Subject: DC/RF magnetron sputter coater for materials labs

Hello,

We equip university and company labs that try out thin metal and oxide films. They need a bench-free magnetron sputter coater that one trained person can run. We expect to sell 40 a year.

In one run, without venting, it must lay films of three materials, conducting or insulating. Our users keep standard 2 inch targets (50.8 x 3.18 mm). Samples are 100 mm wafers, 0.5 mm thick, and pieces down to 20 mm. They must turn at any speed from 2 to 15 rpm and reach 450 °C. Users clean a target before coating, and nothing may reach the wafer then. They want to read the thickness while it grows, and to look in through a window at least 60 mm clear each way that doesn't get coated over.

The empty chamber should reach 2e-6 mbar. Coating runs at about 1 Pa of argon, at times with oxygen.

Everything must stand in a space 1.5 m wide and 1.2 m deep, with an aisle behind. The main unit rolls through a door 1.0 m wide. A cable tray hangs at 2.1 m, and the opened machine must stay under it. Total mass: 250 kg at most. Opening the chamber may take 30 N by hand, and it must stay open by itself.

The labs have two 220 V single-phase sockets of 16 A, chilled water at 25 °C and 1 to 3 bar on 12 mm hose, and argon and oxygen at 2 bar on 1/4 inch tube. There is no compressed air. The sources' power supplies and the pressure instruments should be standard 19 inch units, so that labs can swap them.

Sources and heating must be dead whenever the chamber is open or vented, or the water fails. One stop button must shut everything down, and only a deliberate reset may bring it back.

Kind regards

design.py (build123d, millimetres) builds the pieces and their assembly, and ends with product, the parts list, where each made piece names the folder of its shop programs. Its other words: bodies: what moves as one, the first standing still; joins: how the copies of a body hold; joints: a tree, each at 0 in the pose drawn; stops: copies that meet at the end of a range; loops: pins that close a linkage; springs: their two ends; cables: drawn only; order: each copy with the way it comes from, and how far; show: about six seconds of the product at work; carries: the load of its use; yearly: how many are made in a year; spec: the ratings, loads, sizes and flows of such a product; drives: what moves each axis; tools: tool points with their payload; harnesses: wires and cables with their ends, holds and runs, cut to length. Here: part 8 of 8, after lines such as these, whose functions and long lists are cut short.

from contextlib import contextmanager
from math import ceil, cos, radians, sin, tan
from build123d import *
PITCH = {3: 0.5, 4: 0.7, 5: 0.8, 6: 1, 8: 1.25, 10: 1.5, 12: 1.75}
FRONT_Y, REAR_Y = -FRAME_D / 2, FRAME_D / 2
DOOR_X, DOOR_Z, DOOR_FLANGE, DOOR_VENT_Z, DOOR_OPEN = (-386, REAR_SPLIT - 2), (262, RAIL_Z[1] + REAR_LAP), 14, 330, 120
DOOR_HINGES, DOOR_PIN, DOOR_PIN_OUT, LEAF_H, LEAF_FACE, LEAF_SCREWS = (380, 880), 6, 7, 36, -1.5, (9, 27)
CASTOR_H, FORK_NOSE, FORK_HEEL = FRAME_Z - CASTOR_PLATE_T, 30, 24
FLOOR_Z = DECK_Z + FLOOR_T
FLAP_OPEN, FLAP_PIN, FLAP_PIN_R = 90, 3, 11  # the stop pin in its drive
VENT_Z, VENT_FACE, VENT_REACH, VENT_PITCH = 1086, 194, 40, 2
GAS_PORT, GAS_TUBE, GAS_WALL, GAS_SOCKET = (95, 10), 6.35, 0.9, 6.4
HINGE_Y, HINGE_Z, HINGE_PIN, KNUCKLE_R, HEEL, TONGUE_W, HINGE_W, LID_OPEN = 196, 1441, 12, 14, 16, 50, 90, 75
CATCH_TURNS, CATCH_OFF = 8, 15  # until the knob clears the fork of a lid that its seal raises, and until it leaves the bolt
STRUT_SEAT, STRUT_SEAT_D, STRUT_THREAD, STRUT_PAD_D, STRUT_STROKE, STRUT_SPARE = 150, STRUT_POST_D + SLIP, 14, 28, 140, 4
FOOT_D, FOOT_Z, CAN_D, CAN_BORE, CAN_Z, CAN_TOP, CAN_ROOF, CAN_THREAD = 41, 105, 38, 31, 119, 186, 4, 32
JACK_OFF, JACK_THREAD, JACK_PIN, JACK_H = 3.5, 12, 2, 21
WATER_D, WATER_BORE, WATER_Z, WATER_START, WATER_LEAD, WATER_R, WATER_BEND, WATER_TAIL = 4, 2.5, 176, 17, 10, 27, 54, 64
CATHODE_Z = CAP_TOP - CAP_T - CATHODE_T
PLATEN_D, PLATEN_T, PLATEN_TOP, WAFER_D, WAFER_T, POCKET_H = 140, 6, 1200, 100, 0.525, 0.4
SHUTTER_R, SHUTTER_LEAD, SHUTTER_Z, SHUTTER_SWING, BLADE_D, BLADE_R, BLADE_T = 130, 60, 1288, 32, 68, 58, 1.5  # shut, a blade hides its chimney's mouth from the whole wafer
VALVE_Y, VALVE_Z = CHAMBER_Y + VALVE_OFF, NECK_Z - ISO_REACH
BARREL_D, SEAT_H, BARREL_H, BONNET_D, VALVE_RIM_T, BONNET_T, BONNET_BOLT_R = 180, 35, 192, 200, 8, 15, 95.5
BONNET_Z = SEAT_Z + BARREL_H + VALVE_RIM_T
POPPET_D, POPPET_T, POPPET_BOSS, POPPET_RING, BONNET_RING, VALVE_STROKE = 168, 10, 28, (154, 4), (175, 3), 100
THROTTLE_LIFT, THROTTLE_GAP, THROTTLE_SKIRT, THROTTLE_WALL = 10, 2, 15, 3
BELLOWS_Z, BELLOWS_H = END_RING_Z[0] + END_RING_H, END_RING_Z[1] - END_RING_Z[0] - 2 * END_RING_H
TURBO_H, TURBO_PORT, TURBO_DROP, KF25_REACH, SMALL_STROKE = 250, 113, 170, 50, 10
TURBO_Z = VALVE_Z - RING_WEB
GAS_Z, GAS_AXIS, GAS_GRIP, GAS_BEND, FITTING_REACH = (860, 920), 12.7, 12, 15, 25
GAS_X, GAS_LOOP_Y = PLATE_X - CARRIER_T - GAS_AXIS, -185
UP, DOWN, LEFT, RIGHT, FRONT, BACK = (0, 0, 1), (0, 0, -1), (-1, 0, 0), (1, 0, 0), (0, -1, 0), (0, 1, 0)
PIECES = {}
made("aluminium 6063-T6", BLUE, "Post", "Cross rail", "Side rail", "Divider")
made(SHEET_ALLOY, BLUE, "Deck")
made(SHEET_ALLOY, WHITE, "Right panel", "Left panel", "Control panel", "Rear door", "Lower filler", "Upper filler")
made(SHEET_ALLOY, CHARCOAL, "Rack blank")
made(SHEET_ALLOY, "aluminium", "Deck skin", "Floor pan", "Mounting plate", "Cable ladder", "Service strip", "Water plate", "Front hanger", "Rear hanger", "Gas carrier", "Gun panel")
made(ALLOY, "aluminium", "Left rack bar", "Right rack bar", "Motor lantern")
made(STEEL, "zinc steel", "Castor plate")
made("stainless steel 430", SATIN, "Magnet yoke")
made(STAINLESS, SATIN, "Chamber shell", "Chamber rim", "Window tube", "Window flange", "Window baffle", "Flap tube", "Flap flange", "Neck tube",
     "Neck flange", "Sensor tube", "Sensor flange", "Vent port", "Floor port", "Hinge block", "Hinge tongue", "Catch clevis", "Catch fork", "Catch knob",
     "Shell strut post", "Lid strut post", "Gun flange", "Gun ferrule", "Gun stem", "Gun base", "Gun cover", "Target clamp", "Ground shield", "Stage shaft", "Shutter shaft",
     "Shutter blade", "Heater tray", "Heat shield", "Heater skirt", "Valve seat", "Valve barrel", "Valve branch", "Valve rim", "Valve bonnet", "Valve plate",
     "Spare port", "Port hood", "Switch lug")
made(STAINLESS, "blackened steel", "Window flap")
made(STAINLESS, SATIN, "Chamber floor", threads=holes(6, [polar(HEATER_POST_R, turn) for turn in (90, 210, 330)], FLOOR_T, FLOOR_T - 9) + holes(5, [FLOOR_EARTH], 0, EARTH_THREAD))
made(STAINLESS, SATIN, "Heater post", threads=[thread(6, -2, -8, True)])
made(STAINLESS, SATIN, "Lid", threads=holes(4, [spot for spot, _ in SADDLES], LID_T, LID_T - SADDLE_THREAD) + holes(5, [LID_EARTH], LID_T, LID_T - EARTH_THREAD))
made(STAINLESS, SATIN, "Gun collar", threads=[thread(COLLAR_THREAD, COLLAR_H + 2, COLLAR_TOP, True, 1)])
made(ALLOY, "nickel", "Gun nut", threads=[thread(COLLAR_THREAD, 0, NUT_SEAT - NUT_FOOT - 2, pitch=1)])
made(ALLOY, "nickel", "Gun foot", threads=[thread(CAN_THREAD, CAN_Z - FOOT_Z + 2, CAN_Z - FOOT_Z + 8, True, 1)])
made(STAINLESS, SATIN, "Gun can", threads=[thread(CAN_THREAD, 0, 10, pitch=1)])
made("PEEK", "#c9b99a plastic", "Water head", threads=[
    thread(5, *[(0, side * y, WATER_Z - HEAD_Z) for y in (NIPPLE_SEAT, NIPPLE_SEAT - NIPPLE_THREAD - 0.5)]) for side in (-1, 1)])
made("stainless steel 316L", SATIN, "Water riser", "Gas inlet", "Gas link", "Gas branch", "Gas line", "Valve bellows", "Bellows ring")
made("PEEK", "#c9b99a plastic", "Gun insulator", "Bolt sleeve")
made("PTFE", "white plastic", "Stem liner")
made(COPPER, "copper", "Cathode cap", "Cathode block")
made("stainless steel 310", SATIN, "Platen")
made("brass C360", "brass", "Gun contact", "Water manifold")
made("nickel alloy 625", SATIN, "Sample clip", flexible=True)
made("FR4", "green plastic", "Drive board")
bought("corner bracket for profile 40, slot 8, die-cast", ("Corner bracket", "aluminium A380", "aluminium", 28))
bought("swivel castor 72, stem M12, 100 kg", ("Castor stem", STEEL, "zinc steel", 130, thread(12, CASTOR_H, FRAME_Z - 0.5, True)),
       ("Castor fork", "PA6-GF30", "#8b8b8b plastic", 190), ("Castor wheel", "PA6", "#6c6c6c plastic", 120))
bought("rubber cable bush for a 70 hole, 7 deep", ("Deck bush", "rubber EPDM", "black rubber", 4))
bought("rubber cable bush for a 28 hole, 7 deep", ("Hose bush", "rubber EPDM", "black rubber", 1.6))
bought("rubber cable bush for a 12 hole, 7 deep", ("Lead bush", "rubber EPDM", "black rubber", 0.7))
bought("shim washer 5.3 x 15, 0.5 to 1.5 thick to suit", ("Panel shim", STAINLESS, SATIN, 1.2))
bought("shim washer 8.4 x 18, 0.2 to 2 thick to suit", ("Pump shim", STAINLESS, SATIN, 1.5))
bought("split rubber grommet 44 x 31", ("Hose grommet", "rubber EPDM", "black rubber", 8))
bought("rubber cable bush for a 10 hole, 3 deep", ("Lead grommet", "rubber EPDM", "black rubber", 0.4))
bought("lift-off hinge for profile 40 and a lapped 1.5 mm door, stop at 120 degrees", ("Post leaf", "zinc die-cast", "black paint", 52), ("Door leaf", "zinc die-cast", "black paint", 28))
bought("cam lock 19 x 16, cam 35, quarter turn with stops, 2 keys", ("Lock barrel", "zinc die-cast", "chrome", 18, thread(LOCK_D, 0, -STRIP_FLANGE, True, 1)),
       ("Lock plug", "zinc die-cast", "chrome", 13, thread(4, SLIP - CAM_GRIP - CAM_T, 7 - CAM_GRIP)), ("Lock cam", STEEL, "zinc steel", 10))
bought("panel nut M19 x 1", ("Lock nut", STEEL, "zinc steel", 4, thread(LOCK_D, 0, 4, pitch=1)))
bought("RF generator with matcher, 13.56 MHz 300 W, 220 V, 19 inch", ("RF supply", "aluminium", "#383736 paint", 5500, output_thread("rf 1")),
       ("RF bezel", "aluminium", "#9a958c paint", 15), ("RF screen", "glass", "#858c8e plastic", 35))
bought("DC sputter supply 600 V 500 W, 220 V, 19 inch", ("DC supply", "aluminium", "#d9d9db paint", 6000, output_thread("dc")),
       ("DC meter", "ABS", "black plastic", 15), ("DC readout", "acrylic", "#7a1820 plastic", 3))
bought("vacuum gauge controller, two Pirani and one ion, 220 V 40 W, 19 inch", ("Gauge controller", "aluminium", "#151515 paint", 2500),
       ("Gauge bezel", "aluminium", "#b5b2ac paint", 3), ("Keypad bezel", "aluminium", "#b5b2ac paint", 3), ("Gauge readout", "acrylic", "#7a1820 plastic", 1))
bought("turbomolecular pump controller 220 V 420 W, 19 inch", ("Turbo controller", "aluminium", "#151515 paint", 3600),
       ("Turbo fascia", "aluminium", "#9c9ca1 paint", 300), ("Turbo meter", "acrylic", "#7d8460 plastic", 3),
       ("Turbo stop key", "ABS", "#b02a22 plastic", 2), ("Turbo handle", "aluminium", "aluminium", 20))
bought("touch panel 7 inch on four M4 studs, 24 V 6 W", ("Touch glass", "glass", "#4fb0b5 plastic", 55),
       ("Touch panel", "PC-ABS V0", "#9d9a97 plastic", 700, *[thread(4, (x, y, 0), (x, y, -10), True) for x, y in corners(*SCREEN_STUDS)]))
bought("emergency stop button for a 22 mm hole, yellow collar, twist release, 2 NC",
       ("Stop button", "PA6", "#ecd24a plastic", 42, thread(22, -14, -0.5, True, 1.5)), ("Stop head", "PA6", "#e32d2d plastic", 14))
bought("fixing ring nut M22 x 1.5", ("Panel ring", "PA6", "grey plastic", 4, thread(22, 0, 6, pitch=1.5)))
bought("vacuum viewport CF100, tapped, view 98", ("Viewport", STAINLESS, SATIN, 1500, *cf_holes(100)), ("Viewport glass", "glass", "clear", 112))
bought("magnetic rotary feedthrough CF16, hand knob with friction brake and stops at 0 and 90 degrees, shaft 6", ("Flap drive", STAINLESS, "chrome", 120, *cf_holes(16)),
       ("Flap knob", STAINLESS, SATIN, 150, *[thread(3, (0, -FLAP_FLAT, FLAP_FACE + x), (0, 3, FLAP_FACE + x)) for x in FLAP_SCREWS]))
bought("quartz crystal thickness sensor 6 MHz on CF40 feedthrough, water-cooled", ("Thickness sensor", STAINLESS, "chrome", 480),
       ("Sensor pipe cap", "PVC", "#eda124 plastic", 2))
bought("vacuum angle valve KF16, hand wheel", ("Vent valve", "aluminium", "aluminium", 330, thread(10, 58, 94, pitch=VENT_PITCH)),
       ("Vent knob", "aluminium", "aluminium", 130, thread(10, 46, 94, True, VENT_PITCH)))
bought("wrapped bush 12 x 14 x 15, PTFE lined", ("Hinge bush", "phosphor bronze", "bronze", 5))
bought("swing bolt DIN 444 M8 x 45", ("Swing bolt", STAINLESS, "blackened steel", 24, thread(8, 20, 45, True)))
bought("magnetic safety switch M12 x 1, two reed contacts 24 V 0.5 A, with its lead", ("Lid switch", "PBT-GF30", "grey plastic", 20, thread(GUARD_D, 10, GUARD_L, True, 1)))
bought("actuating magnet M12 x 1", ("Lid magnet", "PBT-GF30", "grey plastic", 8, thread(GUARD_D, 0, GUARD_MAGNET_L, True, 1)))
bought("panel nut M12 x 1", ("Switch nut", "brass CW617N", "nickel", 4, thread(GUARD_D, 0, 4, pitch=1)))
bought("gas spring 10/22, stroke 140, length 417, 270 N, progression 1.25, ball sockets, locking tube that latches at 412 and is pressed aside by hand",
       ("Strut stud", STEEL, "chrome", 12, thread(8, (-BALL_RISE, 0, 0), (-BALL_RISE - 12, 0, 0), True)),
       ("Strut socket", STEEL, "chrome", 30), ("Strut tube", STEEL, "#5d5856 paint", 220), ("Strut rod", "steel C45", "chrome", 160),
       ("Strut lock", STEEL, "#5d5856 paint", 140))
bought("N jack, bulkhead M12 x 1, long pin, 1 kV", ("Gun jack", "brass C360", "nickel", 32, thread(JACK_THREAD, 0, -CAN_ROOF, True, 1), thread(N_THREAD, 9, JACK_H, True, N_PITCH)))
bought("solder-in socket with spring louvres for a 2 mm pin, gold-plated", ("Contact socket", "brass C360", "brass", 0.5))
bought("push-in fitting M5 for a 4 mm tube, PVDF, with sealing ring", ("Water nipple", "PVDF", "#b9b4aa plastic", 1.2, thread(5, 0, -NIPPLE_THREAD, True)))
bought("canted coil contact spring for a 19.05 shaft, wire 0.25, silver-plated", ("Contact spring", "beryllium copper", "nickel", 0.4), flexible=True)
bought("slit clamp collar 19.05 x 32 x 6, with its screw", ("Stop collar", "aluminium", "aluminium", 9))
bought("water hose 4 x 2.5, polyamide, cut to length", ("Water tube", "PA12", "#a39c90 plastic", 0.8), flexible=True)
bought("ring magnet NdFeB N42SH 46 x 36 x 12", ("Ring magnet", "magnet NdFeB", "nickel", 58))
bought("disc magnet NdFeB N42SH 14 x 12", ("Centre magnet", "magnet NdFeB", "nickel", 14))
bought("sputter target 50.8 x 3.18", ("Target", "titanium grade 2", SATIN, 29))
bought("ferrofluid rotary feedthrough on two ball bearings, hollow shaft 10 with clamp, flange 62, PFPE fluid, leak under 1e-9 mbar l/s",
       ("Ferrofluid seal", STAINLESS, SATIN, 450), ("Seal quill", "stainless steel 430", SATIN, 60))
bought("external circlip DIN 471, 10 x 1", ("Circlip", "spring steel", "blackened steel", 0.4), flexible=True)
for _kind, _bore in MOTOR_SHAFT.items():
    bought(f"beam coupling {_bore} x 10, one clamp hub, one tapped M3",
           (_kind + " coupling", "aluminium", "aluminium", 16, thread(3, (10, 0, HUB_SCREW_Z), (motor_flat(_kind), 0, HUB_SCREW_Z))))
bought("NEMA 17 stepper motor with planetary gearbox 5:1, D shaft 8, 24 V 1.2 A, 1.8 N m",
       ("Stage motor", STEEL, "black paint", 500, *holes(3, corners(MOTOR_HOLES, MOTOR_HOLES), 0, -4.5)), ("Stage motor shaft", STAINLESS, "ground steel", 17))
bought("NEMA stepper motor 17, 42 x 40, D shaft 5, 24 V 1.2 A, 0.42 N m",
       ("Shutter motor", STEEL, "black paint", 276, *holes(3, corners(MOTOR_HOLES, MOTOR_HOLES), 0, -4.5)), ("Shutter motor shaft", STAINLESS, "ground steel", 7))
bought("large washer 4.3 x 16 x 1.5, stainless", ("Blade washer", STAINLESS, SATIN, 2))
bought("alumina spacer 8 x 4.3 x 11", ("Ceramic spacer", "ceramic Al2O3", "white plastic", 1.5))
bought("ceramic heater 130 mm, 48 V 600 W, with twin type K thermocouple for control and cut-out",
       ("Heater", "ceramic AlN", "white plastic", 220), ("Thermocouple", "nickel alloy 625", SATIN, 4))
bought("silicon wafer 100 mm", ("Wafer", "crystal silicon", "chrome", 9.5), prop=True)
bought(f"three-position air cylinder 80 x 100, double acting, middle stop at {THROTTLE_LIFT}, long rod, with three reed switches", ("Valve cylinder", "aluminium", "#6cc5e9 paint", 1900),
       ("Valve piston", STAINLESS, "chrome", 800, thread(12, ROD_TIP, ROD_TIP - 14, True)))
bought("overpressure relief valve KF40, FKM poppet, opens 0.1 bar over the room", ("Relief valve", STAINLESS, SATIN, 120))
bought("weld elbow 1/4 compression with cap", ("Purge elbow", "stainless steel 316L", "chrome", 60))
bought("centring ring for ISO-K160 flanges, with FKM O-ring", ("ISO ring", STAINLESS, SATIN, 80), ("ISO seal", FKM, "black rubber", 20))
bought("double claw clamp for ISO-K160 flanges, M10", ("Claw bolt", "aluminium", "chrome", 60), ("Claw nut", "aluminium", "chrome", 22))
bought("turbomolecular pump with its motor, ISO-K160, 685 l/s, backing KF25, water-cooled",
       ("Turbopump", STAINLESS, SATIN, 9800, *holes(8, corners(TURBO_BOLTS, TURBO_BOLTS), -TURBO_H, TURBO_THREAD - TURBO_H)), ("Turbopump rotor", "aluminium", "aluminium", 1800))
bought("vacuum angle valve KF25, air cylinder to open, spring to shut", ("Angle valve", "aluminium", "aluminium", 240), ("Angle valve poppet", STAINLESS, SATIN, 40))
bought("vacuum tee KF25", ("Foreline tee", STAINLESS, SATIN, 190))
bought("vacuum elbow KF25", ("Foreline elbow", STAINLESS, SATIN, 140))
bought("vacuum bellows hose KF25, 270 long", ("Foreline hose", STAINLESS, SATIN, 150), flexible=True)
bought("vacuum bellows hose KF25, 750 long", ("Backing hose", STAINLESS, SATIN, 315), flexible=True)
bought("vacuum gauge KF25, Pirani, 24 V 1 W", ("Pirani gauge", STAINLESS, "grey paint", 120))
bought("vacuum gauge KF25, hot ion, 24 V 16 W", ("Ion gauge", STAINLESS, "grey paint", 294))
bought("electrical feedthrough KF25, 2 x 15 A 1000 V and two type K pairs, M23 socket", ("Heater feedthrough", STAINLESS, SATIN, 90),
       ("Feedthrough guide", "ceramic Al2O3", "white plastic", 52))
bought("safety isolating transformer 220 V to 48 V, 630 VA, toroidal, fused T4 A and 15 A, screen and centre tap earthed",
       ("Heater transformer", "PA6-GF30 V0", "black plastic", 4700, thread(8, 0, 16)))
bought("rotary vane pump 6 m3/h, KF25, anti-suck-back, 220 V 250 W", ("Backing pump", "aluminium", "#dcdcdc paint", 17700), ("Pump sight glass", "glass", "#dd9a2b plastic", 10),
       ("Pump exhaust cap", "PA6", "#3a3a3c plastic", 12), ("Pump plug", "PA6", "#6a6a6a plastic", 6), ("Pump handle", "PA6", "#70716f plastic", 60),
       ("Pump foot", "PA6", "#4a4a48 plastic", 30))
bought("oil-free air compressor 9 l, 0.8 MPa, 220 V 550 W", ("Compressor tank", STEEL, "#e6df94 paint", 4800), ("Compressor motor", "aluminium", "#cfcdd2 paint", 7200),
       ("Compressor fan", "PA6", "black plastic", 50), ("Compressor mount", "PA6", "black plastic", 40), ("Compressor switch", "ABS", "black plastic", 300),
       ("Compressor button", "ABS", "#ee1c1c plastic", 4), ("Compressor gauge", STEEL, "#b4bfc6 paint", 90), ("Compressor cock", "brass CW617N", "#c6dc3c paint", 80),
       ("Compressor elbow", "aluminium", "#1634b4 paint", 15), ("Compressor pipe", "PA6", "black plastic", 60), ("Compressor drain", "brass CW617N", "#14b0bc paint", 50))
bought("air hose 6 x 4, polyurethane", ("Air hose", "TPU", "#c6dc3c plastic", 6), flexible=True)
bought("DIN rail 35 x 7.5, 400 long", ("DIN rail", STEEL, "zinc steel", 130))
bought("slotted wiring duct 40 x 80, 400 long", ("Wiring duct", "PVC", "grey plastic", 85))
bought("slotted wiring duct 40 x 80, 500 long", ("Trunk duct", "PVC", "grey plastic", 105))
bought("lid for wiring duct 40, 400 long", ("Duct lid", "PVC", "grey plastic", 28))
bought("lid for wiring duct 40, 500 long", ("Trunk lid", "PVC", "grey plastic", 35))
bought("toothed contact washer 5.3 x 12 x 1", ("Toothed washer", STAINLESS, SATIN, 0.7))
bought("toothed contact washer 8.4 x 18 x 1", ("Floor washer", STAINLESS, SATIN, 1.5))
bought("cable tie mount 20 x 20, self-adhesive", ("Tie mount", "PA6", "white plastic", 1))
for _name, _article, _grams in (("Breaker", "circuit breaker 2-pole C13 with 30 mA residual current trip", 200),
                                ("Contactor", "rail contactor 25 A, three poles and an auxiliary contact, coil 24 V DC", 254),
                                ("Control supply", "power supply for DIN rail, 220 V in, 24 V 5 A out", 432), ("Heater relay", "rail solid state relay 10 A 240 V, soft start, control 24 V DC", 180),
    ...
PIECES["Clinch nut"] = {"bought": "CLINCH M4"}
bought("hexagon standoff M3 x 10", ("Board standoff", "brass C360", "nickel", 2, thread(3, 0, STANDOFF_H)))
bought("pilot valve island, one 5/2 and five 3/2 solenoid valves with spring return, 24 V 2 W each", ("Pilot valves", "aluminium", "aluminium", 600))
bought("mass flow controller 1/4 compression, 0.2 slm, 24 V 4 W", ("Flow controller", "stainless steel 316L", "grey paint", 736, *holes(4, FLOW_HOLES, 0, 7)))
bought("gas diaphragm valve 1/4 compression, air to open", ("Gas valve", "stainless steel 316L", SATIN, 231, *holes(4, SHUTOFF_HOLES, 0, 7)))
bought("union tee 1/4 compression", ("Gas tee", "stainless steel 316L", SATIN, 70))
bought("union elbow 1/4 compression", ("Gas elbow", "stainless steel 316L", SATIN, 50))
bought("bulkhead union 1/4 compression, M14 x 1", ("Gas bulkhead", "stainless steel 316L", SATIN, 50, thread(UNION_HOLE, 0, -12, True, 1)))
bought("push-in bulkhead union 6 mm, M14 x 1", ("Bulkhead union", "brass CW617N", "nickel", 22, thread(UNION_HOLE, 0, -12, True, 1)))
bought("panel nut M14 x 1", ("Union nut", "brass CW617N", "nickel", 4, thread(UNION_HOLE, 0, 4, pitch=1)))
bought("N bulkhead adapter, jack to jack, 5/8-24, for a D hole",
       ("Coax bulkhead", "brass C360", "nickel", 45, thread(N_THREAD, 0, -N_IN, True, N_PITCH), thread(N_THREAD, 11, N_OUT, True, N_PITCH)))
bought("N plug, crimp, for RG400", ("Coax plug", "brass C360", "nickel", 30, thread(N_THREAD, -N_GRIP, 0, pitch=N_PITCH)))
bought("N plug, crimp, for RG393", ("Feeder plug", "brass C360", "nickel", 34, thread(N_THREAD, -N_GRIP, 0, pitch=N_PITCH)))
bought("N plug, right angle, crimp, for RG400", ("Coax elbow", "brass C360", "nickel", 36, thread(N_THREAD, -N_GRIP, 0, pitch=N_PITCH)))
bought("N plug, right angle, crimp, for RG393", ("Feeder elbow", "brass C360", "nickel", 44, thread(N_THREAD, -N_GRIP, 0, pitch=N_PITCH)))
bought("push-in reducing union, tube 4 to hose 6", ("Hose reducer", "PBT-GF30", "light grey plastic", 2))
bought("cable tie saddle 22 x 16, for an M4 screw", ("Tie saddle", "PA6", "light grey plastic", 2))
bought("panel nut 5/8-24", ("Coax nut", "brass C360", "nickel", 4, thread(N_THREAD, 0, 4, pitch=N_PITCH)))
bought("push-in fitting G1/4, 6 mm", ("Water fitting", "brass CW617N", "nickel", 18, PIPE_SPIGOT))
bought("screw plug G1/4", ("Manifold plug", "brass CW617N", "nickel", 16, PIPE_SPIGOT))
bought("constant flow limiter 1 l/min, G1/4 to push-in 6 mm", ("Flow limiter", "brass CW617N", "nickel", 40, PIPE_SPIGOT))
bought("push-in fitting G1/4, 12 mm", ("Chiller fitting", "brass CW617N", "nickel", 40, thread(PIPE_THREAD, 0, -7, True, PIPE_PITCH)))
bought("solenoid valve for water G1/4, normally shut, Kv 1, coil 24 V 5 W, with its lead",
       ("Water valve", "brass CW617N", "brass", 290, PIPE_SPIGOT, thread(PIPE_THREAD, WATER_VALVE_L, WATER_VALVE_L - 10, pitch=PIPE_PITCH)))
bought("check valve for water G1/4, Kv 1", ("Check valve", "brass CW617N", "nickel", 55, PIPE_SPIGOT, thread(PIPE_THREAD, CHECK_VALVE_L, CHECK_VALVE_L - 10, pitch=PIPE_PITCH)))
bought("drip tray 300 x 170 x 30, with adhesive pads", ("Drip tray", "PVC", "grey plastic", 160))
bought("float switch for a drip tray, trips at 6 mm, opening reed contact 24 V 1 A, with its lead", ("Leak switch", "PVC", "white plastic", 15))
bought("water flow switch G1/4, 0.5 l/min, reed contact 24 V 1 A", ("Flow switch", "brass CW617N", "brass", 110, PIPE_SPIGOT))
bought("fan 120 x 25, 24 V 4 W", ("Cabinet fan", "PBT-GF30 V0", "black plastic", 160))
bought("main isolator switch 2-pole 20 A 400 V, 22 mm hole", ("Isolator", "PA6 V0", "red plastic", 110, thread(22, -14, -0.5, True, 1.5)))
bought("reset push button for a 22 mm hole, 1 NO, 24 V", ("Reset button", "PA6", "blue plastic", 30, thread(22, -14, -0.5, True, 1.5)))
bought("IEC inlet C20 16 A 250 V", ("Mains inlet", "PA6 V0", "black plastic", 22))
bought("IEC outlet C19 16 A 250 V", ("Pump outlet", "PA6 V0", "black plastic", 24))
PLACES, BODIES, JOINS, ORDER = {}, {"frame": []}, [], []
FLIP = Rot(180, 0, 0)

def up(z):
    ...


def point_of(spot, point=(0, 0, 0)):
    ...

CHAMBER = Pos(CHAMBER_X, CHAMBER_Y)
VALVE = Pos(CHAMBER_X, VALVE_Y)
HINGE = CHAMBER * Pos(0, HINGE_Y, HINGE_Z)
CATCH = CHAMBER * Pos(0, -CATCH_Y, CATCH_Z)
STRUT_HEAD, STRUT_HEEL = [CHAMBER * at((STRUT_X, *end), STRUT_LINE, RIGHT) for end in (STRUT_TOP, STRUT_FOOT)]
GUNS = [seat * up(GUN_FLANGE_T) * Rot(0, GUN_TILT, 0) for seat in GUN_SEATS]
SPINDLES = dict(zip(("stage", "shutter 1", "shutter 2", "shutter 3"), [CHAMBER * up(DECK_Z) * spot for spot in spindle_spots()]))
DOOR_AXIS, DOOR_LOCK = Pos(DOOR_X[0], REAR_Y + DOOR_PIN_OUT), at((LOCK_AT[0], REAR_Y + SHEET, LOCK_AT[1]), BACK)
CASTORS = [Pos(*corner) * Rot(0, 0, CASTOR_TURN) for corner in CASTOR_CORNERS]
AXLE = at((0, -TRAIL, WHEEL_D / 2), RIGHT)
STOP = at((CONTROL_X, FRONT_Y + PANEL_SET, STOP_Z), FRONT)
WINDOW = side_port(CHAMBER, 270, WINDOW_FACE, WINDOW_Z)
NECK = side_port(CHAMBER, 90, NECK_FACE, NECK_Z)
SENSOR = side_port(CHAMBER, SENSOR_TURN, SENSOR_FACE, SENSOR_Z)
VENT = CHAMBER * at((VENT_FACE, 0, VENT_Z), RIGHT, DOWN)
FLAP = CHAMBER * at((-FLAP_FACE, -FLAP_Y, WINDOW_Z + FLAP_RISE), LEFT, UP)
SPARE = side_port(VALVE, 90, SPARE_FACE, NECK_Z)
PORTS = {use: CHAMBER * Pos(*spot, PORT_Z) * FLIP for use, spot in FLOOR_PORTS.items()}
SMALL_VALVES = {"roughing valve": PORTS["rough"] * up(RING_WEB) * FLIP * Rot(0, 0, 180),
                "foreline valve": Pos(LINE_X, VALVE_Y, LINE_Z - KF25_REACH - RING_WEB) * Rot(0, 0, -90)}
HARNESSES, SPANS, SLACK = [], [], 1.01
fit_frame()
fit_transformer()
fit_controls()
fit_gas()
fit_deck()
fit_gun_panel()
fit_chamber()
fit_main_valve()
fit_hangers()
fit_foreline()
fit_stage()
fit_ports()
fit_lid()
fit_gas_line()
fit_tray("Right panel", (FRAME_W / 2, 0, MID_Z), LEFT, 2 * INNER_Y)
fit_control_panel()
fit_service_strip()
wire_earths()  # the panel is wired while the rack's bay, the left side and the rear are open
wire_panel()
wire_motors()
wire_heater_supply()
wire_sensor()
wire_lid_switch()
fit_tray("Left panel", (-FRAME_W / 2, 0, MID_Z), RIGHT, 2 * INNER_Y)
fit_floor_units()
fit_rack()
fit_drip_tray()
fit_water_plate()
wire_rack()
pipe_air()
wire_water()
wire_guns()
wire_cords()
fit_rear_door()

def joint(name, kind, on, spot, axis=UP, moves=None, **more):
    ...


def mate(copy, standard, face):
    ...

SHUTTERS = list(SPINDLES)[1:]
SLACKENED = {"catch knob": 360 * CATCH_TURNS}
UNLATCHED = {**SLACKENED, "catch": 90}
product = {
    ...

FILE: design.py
    "pieces": PIECES,
    "bodies": BODIES,
    "joins": JOINS,

    "joints": [
        # Shut, the gas spring's 340 N give 41 N m against the lid's 42.5, so it stays down; open, its 270 N give 17 against 13, and hold it on its stop
        joint("lid", "hinge", "frame", HINGE, LEFT, range=[0, LID_OPEN], after=UNLATCHED, holds_by=["Strut tube-1", "Strut rod-1"]),
        joint("strut swing", "hinge", "lid", STRUT_HEAD, RIGHT, "strut tube"),  # both ends are balls that swing in one plane
        joint("strut stroke", "slide", "strut tube", STRUT_HEEL, DOWN, "strut rod", range=[-STRUT_SPARE, STRUT_STROKE - STRUT_SPARE]),
        joint("catch", "hinge", "frame", CATCH, RIGHT, range=[0, 90], after=SLACKENED),
        joint("catch knob", "screw", "catch", CATCH, pitch=PITCH[8], range=[0, 360 * CATCH_OFF], comes_out=True),
        joint("stage", "hinge", "frame", SPINDLES["stage"]),
        *[joint(name, "hinge", "frame", SPINDLES[name], range=[0, SHUTTER_SWING]) for name in SHUTTERS],
        joint("main valve", "slide", "frame", VALVE * up(BONNET_Z + BONNET_T), range=[0, VALVE_STROKE]),
        *[joint(name, "slide", "frame", spot * up(-100), DOWN, range=[0, SMALL_STROKE]) for name, spot in SMALL_VALVES.items()],
        joint("turbo rotor", "hinge", "frame", VALVE * up(TURBO_Z - TURBO_DROP)),
        joint("flap", "hinge", "frame", FLAP, DOWN, range=[0, FLAP_OPEN], holds_by=["Flap drive-1", "Flap knob-1"]),
        joint("vent", "screw", "frame", VENT, pitch=VENT_PITCH, range=[0, 1800]),
        joint("stop button", "slide", "frame", STOP, DOWN, range=[0, 5], holds_by=["Stop button-1", "Stop head-1"]),  # it latches, and a twist frees it
        joint("door", "hinge", "frame", DOOR_AXIS * up(DOOR_HINGES[0]), range=[0, DOOR_OPEN], after={"door lock": 90}, lifts_off=True),
        joint("door lock", "hinge", "door", DOOR_LOCK, range=[0, 90], holds_by=["Lock barrel-1", "Lock plug-1"]),  # its tumblers are left undrawn
        *[joint(f"castor {k}", "hinge", "frame", spot * up(CASTOR_H)) for k, spot in enumerate(CASTORS, 1)],
        *[joint(f"wheel {k}", "hinge", f"castor {k}", spot * AXLE) for k, spot in enumerate(CASTORS, 1)],
    ],
    "loops": [{"between": ["strut rod", "frame"], "at": point_of(STRUT_HEEL), "axis": RIGHT}],
    "stops": [
        {"joint": "lid", "at": 0, "between": ["Lid-1", "Chamber rim-1"]},
        {"joint": "lid", "at": LID_OPEN, "between": ["Hinge tongue-1", "Hinge block-1"]},
        {"joint": "catch", "at": 90, "between": ["Swing bolt-1", "Catch clevis-1"]},
        {"joint": "catch knob", "at": 0, "between": ["Catch knob-1", "Catch fork-1"]},
        {"joint": "main valve", "at": 0, "between": ["Valve plate-1", "Valve seat-1"]},
        {"joint": "main valve", "at": VALVE_STROKE, "between": ["Valve piston-1", "Valve cylinder-1"]},
        *[{"joint": name, "at": end, "between": [f"Angle valve poppet-{k}", f"Angle valve-{k}"]} for k, name in enumerate(SMALL_VALVES, 1) for end in (0, SMALL_STROKE)],
        *[{"joint": "flap", "at": end, "between": ["Flap knob-1", "Flap drive-1"]} for end in (0, FLAP_OPEN)],
        {"joint": "door", "at": 0, "between": ["Rear door-1", "Cross rail-4"]},
        {"joint": "door", "at": DOOR_OPEN, "between": ["Door leaf-1", "Post leaf-1"]},
        {"joint": "vent", "at": 0, "between": ["Vent knob-1", "Vent valve-1"]},
        {"joint": "stop button", "at": 5, "between": ["Stop head-1", "Stop button-1"]},
    ],
    "springs": [{"copy": "Valve bellows-1", "from": ["main valve", point_of(VALVE * up(BELLOWS_Z))], "to": ["frame", point_of(VALVE * up(BELLOWS_Z + BELLOWS_H))]}],
    "drives": [
        {"joint": "stage", "by": ["Stage motor-1", "Stage motor shaft-1"], "rated": 1.35, "peak": 1.8, "speed": 120, "brake": False},  # 0.3 N m x 5 at 90%
        *[{"joint": name, "by": [f"Shutter motor-{k}", f"Shutter motor shaft-{k}"], "rated": 0.3, "peak": 0.42, "speed": 90, "brake": False} for k, name in enumerate(SHUTTERS, 1)],
        {"joint": "main valve", "by": ["Valve cylinder-1", "Valve piston-1"], "rated": 2800, "peak": 4000, "speed": 100, "brake": False},  # bore 80, pulling at 6 bar and pushing at 8
        *[{"joint": name, "by": [f"Angle valve-{k}", f"Angle valve poppet-{k}"], "rated": 300, "peak": 500, "speed": 50, "brake": False} for k, name in enumerate(SMALL_VALVES, 1)],
        {"joint": "turbo rotor", "by": ["Turbopump-1", "Turbopump rotor-1"], "rated": 0.08, "peak": 0.15, "speed": 49200 * 6, "brake": False},
    ],
    "tools": [{"on": "Platen-1", "at": point_of(CHAMBER * up(PLATEN_TOP)), "payload_kg": 0.5}],
    "carries": [{"on": ["Platen-1"], "newtons": 5}],
    # Supplies:
    #   220 V 15 A   inlet > isolator > breakers Q1, Q2, Q3 with 30 mA trips; X2 > earth studs on strip, mounting plate, frame and chamber; straps to lid and door, toothed washers on the panels
    #   220 V 11 A   Q1 > contactors K1 and K6 in series > X1 > DC supply and RF supplies; heater relay K3 > transformer
    #    48 V 13 A   transformer > feedthrough > heater (600 W)
    #   220 V  4 A   Q2 > X2 > gauge controller; contactor K2 > turbopump controller, and pump outlet > backing pump, so that the one never runs without the other
    #    24 V  5 A   Q3 > control supply G1, minus earthed > X6 > PLC A1, analogue module A2, limiter F1, safety relays K4 and K5, thickness monitor A3, touch panel, drive board, flow controllers, fan
    #    24 V  1 A   X6 > fuse F2 > X3, X4, X5, X7 > reed switches, the turbopump's flow switch, and the contacts of the turbopump and gauge controllers
    #   600 V  1 A   DC supply, and 13.56 MHz 300 W at up to 7 A from each RF supply > RG393 > gun panel > RG400 in the loom (DC), RG393 in free air (RF) > N jack > contact > risers > cathode;
    #                back by chamber and lid > gun collar > contact spring > stem (and shield) > contact spring > nickel-plated foot > can > screen
    #   water 3 bar  12 x 9 hose > solenoid valve > manifold > four 6 x 4 hoses > turbopump (limited to 1 l/min), and riser, cathode, riser of each gun > flow switches > manifold > check valve;
    #                with 5 m of hose each way, a gun gets 0.6 l/min at 1 bar and 1.1 at 3
    # Drives and inputs:
    #   stage and shutter motors: PLC outputs > drive board > 4 x AWG24 each; turbopump and gauges: their controllers' cables
    #   main valve and its throttle stop, roughing, foreline and two gas valves: PLC outputs > pilot valves > 6 x 4 hoses, fed from the compressor, whose switch keeps 6 to 8 bar
    #   flow controllers, pressure and control thermocouple (read through a table of platen against heater): A2; second thermocouple > F1
    #   coils of K1 and K6: PLC output > the guns' three flow switches > F1's contact > the gauge's set point contact (0.1 mbar) > a contact of K5 for each,
    #                so that guns and heater are dead while the chamber is open, vented or too hot, or a gun is dry; that output is on while water runs, and the PLC reads the flow behind each switch
    #   lid switch: two channels, alone in their cable > K5, which trips on a short between them, and sets again only if both channels and both contactors have opened
    #   water valve: the PLC's pump output > leak switch in the drip tray > coil; a leak or a lost flow makes the PLC drop that output
    #   quartz sensor > RG316 > A3, whose set point tells the PLC to shut the shutter; rate and thickness: RS-485
    #   flow, leak and reed switches, K5's signal, the set point of the turbopump's exhaust, turbopump at speed and K1's coil: PLC inputs; supplies, heater and turbopump run only with water and vacuum
    #   stop button: two channels > K4 > all PLC outputs and the drive board's motor supply: K1, K6 and K2 drop, and every valve shuts, the water's too; only the reset button sets K4 again
    "cables": [],
    "harnesses": HARNESSES,
    "order": ORDER,
    "show": [
        {"move": SLACKENED, "seconds": 0.5},
        {"move": {"catch": 90}, "seconds": 0.3},
        {"move": {"lid": LID_OPEN}, "seconds": 1},
        {"move": {"stage": 120, **dict.fromkeys(SHUTTERS, SHUTTER_SWING)}, "seconds": 1},
        {"move": {"lid": 0, **dict.fromkeys(SHUTTERS, 0)}, "seconds": 1},
        {"move": {"catch": 0}, "seconds": 0.3},
        {"move": {"catch knob": 0, "roughing valve": SMALL_STROKE}, "seconds": 0.3},
        {"move": {"roughing valve": 0, "foreline valve": SMALL_STROKE}, "seconds": 0.3},
        {"move": {"main valve": VALVE_STROKE, "turbo rotor": 1440, "flap": FLAP_OPEN}, "seconds": 0.7},
        {"move": {"main valve": THROTTLE_LIFT, "turbo rotor": 2160}, "seconds": 0.5},
        {"move": {"stage": 300, "turbo rotor": 3600, **dict.fromkeys(SHUTTERS, SHUTTER_SWING)}, "seconds": 1.5, "steady": True},
    ],
    "spec": {
        "grams": 191000,
        "volts": 220, "watts": 2000,
        "mbar": 1.3e-6, "bake_c": 120, "wafer": 100, "range_c": [20, 500], "rpm": 20, "meets": ["Ar plasma", "O2"],
        "hot": {"Heater-1": 700, "Heater feedthrough-1": 50},
        "flows": [
            {"of": "argon", "bar": 2, "in": [GAS_X, REAR_Y + 20, GAS_Z[1]], "out": point_of(CHAMBER, (*GAS_PORT, FLOOR_Z + 15)), "bore": 4},
            {"of": "water", "bar": 3, "in": point_of(GUNS[0], (0, -20, WATER_Z)), "out": point_of(GUNS[0], (0, 20, WATER_Z)), "bore": 2},
            {"of": "air", "bar": 1, "in": point_of(NECK * up(-20)), "out": point_of(VALVE * up(VALVE_Z + 5)), "bore": 100,
             "open": {"main valve": VALVE_STROKE}, "shut": {"main valve": 0}},
        ],
        "vacuum": ["Chamber shell-1", "Chamber floor-1", "Lid-1", "Valve barrel-1"],
        "mates": [
            mate("Window flange-1", "CF100 flange", WINDOW), mate("Sensor flange-1", "CF40 flange", SENSOR), mate("Flap flange-1", "CF16 flange", FLAP),
            mate("Neck flange-1", "ISO-K160 flange", NECK), mate("Neck flange-2", "ISO-K160 flange", VALVE * up(VALVE_Z) * FLIP),
            mate("Vent port-1", "KF16 flange", VENT), mate("Floor port-1", "KF25 flange", PORTS["rough"]), mate("Spare port-1", "KF40 flange", SPARE),
            mate("Platen-1", "wafer pocket 100", CHAMBER * up(PLATEN_TOP - POCKET_H)),
            mate("Cathode block-1", "gun seat 50.8", GUNS[0] * up(CATHODE_Z) * FLIP),
            mate("Gun jack-1", "N jack", GUNS[0] * Pos(JACK_OFF, 0, CAN_TOP + JACK_H)),
        ],
    },
}
